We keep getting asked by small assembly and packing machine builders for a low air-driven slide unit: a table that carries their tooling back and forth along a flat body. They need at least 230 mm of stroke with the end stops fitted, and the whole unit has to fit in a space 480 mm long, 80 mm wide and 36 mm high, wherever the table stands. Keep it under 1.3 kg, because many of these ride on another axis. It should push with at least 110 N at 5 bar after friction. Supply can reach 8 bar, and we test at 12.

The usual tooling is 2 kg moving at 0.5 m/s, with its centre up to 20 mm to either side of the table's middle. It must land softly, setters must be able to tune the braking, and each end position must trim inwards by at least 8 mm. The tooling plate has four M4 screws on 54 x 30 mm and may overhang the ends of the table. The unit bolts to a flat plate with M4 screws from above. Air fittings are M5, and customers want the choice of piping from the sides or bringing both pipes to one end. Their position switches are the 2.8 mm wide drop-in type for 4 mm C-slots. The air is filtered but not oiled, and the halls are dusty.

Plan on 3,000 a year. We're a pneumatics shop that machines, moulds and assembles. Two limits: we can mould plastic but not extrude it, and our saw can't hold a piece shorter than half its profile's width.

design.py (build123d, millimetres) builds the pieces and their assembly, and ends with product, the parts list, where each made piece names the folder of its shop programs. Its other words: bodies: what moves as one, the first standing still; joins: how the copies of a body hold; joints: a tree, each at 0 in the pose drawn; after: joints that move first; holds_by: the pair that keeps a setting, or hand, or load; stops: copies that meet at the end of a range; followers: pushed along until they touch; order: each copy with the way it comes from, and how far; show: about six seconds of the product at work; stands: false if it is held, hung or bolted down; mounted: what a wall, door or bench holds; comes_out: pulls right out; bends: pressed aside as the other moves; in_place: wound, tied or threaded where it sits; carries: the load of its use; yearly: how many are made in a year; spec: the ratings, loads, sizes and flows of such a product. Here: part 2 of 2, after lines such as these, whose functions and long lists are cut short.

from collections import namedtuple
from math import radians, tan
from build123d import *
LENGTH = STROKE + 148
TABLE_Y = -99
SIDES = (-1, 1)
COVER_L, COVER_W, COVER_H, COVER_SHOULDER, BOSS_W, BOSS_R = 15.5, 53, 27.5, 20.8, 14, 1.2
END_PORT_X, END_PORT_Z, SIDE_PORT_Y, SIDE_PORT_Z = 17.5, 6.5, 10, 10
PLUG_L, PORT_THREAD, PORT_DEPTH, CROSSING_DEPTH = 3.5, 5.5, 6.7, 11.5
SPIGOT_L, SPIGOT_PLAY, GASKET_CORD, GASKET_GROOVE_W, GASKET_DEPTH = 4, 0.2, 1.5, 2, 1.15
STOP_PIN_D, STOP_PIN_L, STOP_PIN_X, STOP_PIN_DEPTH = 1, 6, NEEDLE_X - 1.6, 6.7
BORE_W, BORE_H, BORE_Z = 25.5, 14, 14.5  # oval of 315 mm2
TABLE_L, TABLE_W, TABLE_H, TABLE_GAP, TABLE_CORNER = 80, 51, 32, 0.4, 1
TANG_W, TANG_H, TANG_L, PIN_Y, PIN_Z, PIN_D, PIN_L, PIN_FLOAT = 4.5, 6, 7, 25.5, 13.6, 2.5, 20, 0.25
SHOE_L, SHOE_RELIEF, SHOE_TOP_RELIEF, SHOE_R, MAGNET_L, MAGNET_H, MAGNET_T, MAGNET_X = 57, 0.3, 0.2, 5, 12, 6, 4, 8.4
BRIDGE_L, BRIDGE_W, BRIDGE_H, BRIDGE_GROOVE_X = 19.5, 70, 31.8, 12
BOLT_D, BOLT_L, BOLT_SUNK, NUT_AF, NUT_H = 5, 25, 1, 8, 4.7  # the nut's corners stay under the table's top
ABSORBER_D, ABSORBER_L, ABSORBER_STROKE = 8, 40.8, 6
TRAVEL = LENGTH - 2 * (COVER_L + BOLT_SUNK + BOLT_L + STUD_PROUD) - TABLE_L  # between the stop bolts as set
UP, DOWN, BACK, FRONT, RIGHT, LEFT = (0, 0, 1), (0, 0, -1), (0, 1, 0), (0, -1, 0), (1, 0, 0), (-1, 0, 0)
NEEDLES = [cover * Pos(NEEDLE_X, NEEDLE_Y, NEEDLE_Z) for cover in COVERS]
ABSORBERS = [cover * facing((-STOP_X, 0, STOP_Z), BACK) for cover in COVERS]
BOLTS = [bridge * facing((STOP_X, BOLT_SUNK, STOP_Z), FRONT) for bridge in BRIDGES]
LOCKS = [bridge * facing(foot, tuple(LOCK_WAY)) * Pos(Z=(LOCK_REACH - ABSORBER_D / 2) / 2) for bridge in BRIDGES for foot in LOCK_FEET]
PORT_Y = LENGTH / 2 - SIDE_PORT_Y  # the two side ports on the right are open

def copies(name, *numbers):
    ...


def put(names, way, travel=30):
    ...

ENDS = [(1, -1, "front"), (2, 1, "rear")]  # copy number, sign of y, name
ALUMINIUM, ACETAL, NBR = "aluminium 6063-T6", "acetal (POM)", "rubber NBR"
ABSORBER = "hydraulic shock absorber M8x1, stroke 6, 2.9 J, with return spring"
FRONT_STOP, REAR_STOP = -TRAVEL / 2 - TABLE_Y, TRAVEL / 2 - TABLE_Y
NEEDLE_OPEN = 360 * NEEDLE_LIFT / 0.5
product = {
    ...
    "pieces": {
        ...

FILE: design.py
        "Port plug": {"bought": f"hexagon socket port plug M5 x {PLUG_L}, coated with thread sealant", "material": "steel", "finish": "nickel", "grams": 0.4,
                      "threads": [{"male": True, "d": 5, "pitch": 0.8, "from": [0, 0, 0], "to": [0, 0, -PLUG_L]}]},
        "Stop bolt": {"bought": f"ISO4026 M{BOLT_D}x{BOLT_L}", "finish": "nickel"},
        "Lock nut": {"bought": f"ISO4032 M{BOLT_D}", "finish": "nickel"},
        "Bore gasket": {"bought": f"O-ring 18 x {GASKET_CORD}, stretched on the oval spigot", "material": NBR, "finish": "black rubber", "grams": 0.13},
        "Passage O-ring": {"bought": "ORING 3.5x1", "material": NBR},
        "Needle O-ring": {"bought": "ORING 1.8x1.1", "material": NBR},
        "Sealing ball": {"bought": "BALL 2.5"},
        # Both north poles point to the same end: 5 mT along either switch groove, abreast of the table's middle
        "Sensing magnet": {"bought": f"NdFeB block magnet N42 {MAGNET_L} x {MAGNET_H} x {MAGNET_T}, magnetised lengthwise", "material": "magnet NdFeB",
                           "finish": "nickel", "grams": 2.2},
        "Spring pin": {"bought": f"coiled spring pin ISO 8750 {PIN_D} x {PIN_L}", "material": "spring steel", "finish": "blackened steel", "grams": 0.45},
        "Needle stop pin": {"bought": f"coiled spring pin ISO 8750 {STOP_PIN_D} x {STOP_PIN_L}", "material": "spring steel", "finish": "blackened steel", "grams": 0.02},
        "Shock absorber": {"bought": ABSORBER, "material": "steel", "finish": "#68686a paint", "grams": 13,
                           "threads": [{"male": True, "d": 8, "pitch": 1, "from": [0, 0, 4], "to": [0, 0, COVER_L + BRIDGE_L]}]},
        "Absorber rod": {"bought": ABSORBER, "material": "steel", "finish": "chrome", "grams": 0.6},
    },
    "bodies": {
        "body": ["Barrel-1"],  # with the adjusting units, which slide along it when unclamped
        "carriage": ["Slide table-1", "Yoke-1", *copies("Table screw", 1, 2, 3, 4), *copies("Striker stud", 1, 2, 3, 4),
                     *[f"{name}-{n}" for n in (1, 2) for name in ("Slide bearing", "Scraper", "Band separator", "Piston", "Spring pin", "Piston seal",
                                                                  "Cushion seal", "Wear ring", "Guide shoe", "Sensing magnet")]],
        **{f"{end} absorber body": [f"Shock absorber-{n}"] for n, s, end in ENDS},
        **{f"{end} rod": [f"Absorber rod-{n}"] for n, s, end in ENDS},
        **{f"{end} bolt": [f"Stop bolt-{n}"] for n, s, end in ENDS},
        **{f"{end} nut": [f"Lock nut-{n}"] for n, s, end in ENDS},
        **{f"{end} needle": [f"Cushion needle-{n}", f"Needle O-ring-{n}"] for n, s, end in ENDS},
    },
    "joins": [
        *[[name, "Slide table-1", "press"] for name in copies("Striker stud", 1, 2, 3, 4) + copies("Slide bearing", 1, 2) + copies("Scraper", 1, 2)],
        *[[name, "Yoke-1", "press"] for name in copies("Band separator", 1, 2) + copies("Spring pin", 1, 2)],
        *[[f"{name}-{n}", f"Head cover-{n}", "press"] for n in (1, 2) for name in ("Sealing ball", "Needle stop pin")],
        *[[f"Sensing magnet-{n}", f"Guide shoe-{n}", "press"] for n in (1, 2)],
        *[[f"Cushion ring-{n}", f"Head cover-{n}", "glue"] for n in (1, 2)],  # retaining compound, which also seals it
        *[[name, "Barrel-1", "glue"] for name in copies("Magnet strip", 1, 2)],
    ],
    "joints": [
        # Between the stop bolts as they are set; backed out to their nuts they give 3 more
        {"name": "stroke", "type": "slide", "on": "body", "moves": "carriage", "at": [0, TABLE_Y, BORE_Z], "axis": BACK, "range": [FRONT_STOP, REAR_STOP]},
        # The range follows the stop bolt's useful 10 mm; it could be screwed right through
        *[{"name": f"{end} absorber setting", "type": "screw", "on": "body", "moves": f"{end} absorber body", "at": ABSORBERS[n - 1].position, "axis": [0, -s, 0],
           "pitch": 1, "range": [-26 * 360, 11 * 360], "comes_out": True, "holds_by": [f"Lock pad-{2 * n}", f"Shock absorber-{n}"]} for n, s, end in ENDS],
        *[{"name": f"{end} absorber", "type": "slide", "on": f"{end} absorber body", "moves": f"{end} rod", "at": (ABSORBERS[n - 1] * Pos(Z=ABSORBER_L)).position,
           "axis": [0, s, 0], "range": [0, ABSORBER_STROKE]} for n, s, end in ENDS],
        *[{"name": f"{end} stop", "type": "screw", "on": "body", "moves": f"{end} bolt", "at": BOLTS[n - 1].position, "axis": [0, -s, 0], "pitch": 0.8,
           "range": [-2 * 360, 29 * 360], "comes_out": True, "after": {f"{end} lock": 2 * 360}, "holds_by": [f"Lock nut-{n}", f"Bridge-{n}"]} for n, s, end in ENDS],
        *[{"name": f"{end} lock", "type": "screw", "on": f"{end} bolt", "moves": f"{end} nut", "at": BOLTS[n - 1].position, "axis": [0, -s, 0], "pitch": 0.8,
           "range": [0, 9 * 360], "comes_out": True} for n, s, end in ENDS],
        # The needle is shut at -180 and fully open two and a half turns on, against its stop pin.
        *[{"name": f"{end} cushion", "type": "screw", "on": "body", "moves": f"{end} needle", "at": NEEDLES[n - 1].position, "axis": UP, "pitch": 0.5,
           "range": [-180, NEEDLE_OPEN], "holds_by": [f"Needle O-ring-{n}", f"Head cover-{n}"]} for n, s, end in ENDS],
    ],
    "stops": [{"joint": "stroke", "at": FRONT_STOP, "between": ["Striker stud-2", "Stop bolt-1"]},
              {"joint": "stroke", "at": REAR_STOP, "between": ["Striker stud-4", "Stop bolt-2"]},
              *[{"joint": f"{end} cushion", "at": NEEDLE_OPEN, "between": [f"Cushion needle-{n}", f"Needle stop pin-{n}"]} for n, s, end in ENDS]],
    "followers": [{"joint": f"{end} absorber", "between": [f"Absorber rod-{n}", f"Striker stud-{2 * n - 1}"], "toward": -1} for n, s, end in ENDS],
    # The carriage pushes both waves along: separators part the bands, wear rings, piston seals and scrapers lay them back.
    "bends": [*[[band, name] for band in ("Seal band-1", "Dust band-1") for name in ["Yoke-1", *copies("Band separator", 1, 2)]],
              *[["Seal band-1", f"{name}-{n}"] for n in (1, 2) for name in ("Wear ring", "Piston seal", "Piston")],
              *[["Dust band-1", name] for name in ["Slide table-1", *copies("Scraper", 1, 2)]]],
    "order": [
        {"put": ["Barrel-1"]},
        put(copies("Magnet strip", 1, 2), UP),
        *[{"group": f"{end} piston", "steps": [
            {"put": [f"Piston-{n}"]}, put([f"Wear ring-{n}"], [0, -s, 0]), put([f"Piston seal-{n}", f"Cushion seal-{n}"], [0, s, 0])]} for n, s, end in ENDS],
        *[{"group": f"shoe {n}", "steps": [{"put": [f"Guide shoe-{n}"]}, put([f"Sensing magnet-{n}"], [s, 0, 0])]} for n, s, end in ENDS],
        {"group": "pistons and yoke", "steps": [
            {"put": ["Yoke-1"]}, put(copies("Band separator", 1, 2), RIGHT), put(["@front piston"], FRONT), put(["@rear piston"], BACK),
            put(copies("Spring pin", 1, 2), RIGHT), put(["@shoe 1"], RIGHT), put(["@shoe 2"], LEFT), {"put": ["Seal band-1"], "in_place": "threaded"}]},
        put(["@pistons and yoke"], FRONT, LENGTH),
        put(["Dust band-1"], UP),
        {"group": "table", "steps": [
            {"put": ["Slide table-1"]}, put(copies("Striker stud", 1, 2), FRONT), put(copies("Striker stud", 3, 4), BACK),
            put(copies("Slide bearing", 1, 2) + copies("Scraper", 1, 2), DOWN)]},
        put(["@table"], UP),
        put(copies("Table screw", 1, 2, 3, 4), UP),
        *[step for n, s, end in ENDS for step in (
            {"group": f"{end} needle", "steps": [{"put": [f"Cushion needle-{n}"]}, put([f"Needle O-ring-{n}"], DOWN)]},
            {"group": f"{end} cover", "steps": [
                {"put": [f"Head cover-{n}"]}, put([f"Sealing ball-{n}"], DOWN), put([f"@{end} needle"], UP),
                put([f"Needle stop pin-{n}", f"Cushion ring-{n}", f"Bore gasket-{n}", *copies("Passage O-ring", 2 * n - 1, 2 * n)], [0, -s, 0]),
                put(copies("Port plug", 2 * n - 1, 2 * n), [0, s, 0]), put([f"Port plug-{4 + n}"], LEFT)]},
            put([f"@{end} cover"], [0, s, 0]),
            put([*copies("Cover screw", 3 * n - 2, 3 * n - 1, 3 * n), f"Band plate-{n}"], [0, s, 0]),
            put([f"Band clamp-{n}"], [0, s, 0]),
            put(copies("Set screw", 2 * n - 1, 2 * n), UP),
            {"group": f"{end} unit", "steps": [
                {"put": [f"Bridge-{n}"]}, put([f"Shock absorber-{n}", f"Absorber rod-{n}"], [0, s, 0], 50), put([f"Stop bolt-{n}"], [0, s, 0]),
                put([f"Lock nut-{n}"], [0, -s, 0]), put(copies("Lock pad", 2 * n - 1, 2 * n), -LOCKS[2 * n - 1].z_axis.direction)]},
            put([f"@{end} unit"], UP),
            put([f"Clamp jaw-{2 * n - 1}"], [-s, 0, 0]),
            put([f"Clamp jaw-{2 * n}"], [s, 0, 0]),
            put(copies("Clamp screw", *range(4 * n - 3, 4 * n + 1)), UP))],
    ],
    "show": [{"move": {"stroke": REAR_STOP}, "seconds": 2}, {"move": {"stroke": FRONT_STOP}, "seconds": 2.5}, {"move": {"stroke": 0}, "seconds": 1}],
    "stands": False,
    "mounted": copies("Head cover", 1, 2),  # by four M4 screws of the machine that takes it
    "carries": [{"on": ["Slide table-1"], "newtons": 100}],
    "spec": {
        "size": [BRIDGE_W, LENGTH, TABLE_H],
        "grams": 1165,
        "mates": [["Head cover-1", "M5"], ["Head cover-2", "M5"], ["Slide table-1", "M4"]],
        "work": [{"drive": "stroke", "by": "fluid", "out": "stroke", "travel": TRAVEL, "newtons": 125, "rated": 157}],  # at 5 bar
        "loads": [{"in": "Barrel-1", "bar": 8}, {"joint": "stroke", "newtons": 252}],
        "flows": [{"of": "air", "bar": 8, "in": [COVER_W / 2 - 1, s * PORT_Y, SIDE_PORT_Z], "out": [0, s * (LENGTH / 2 - 45), BORE_Z], "bore": 2} for s in SIDES],
    },
}
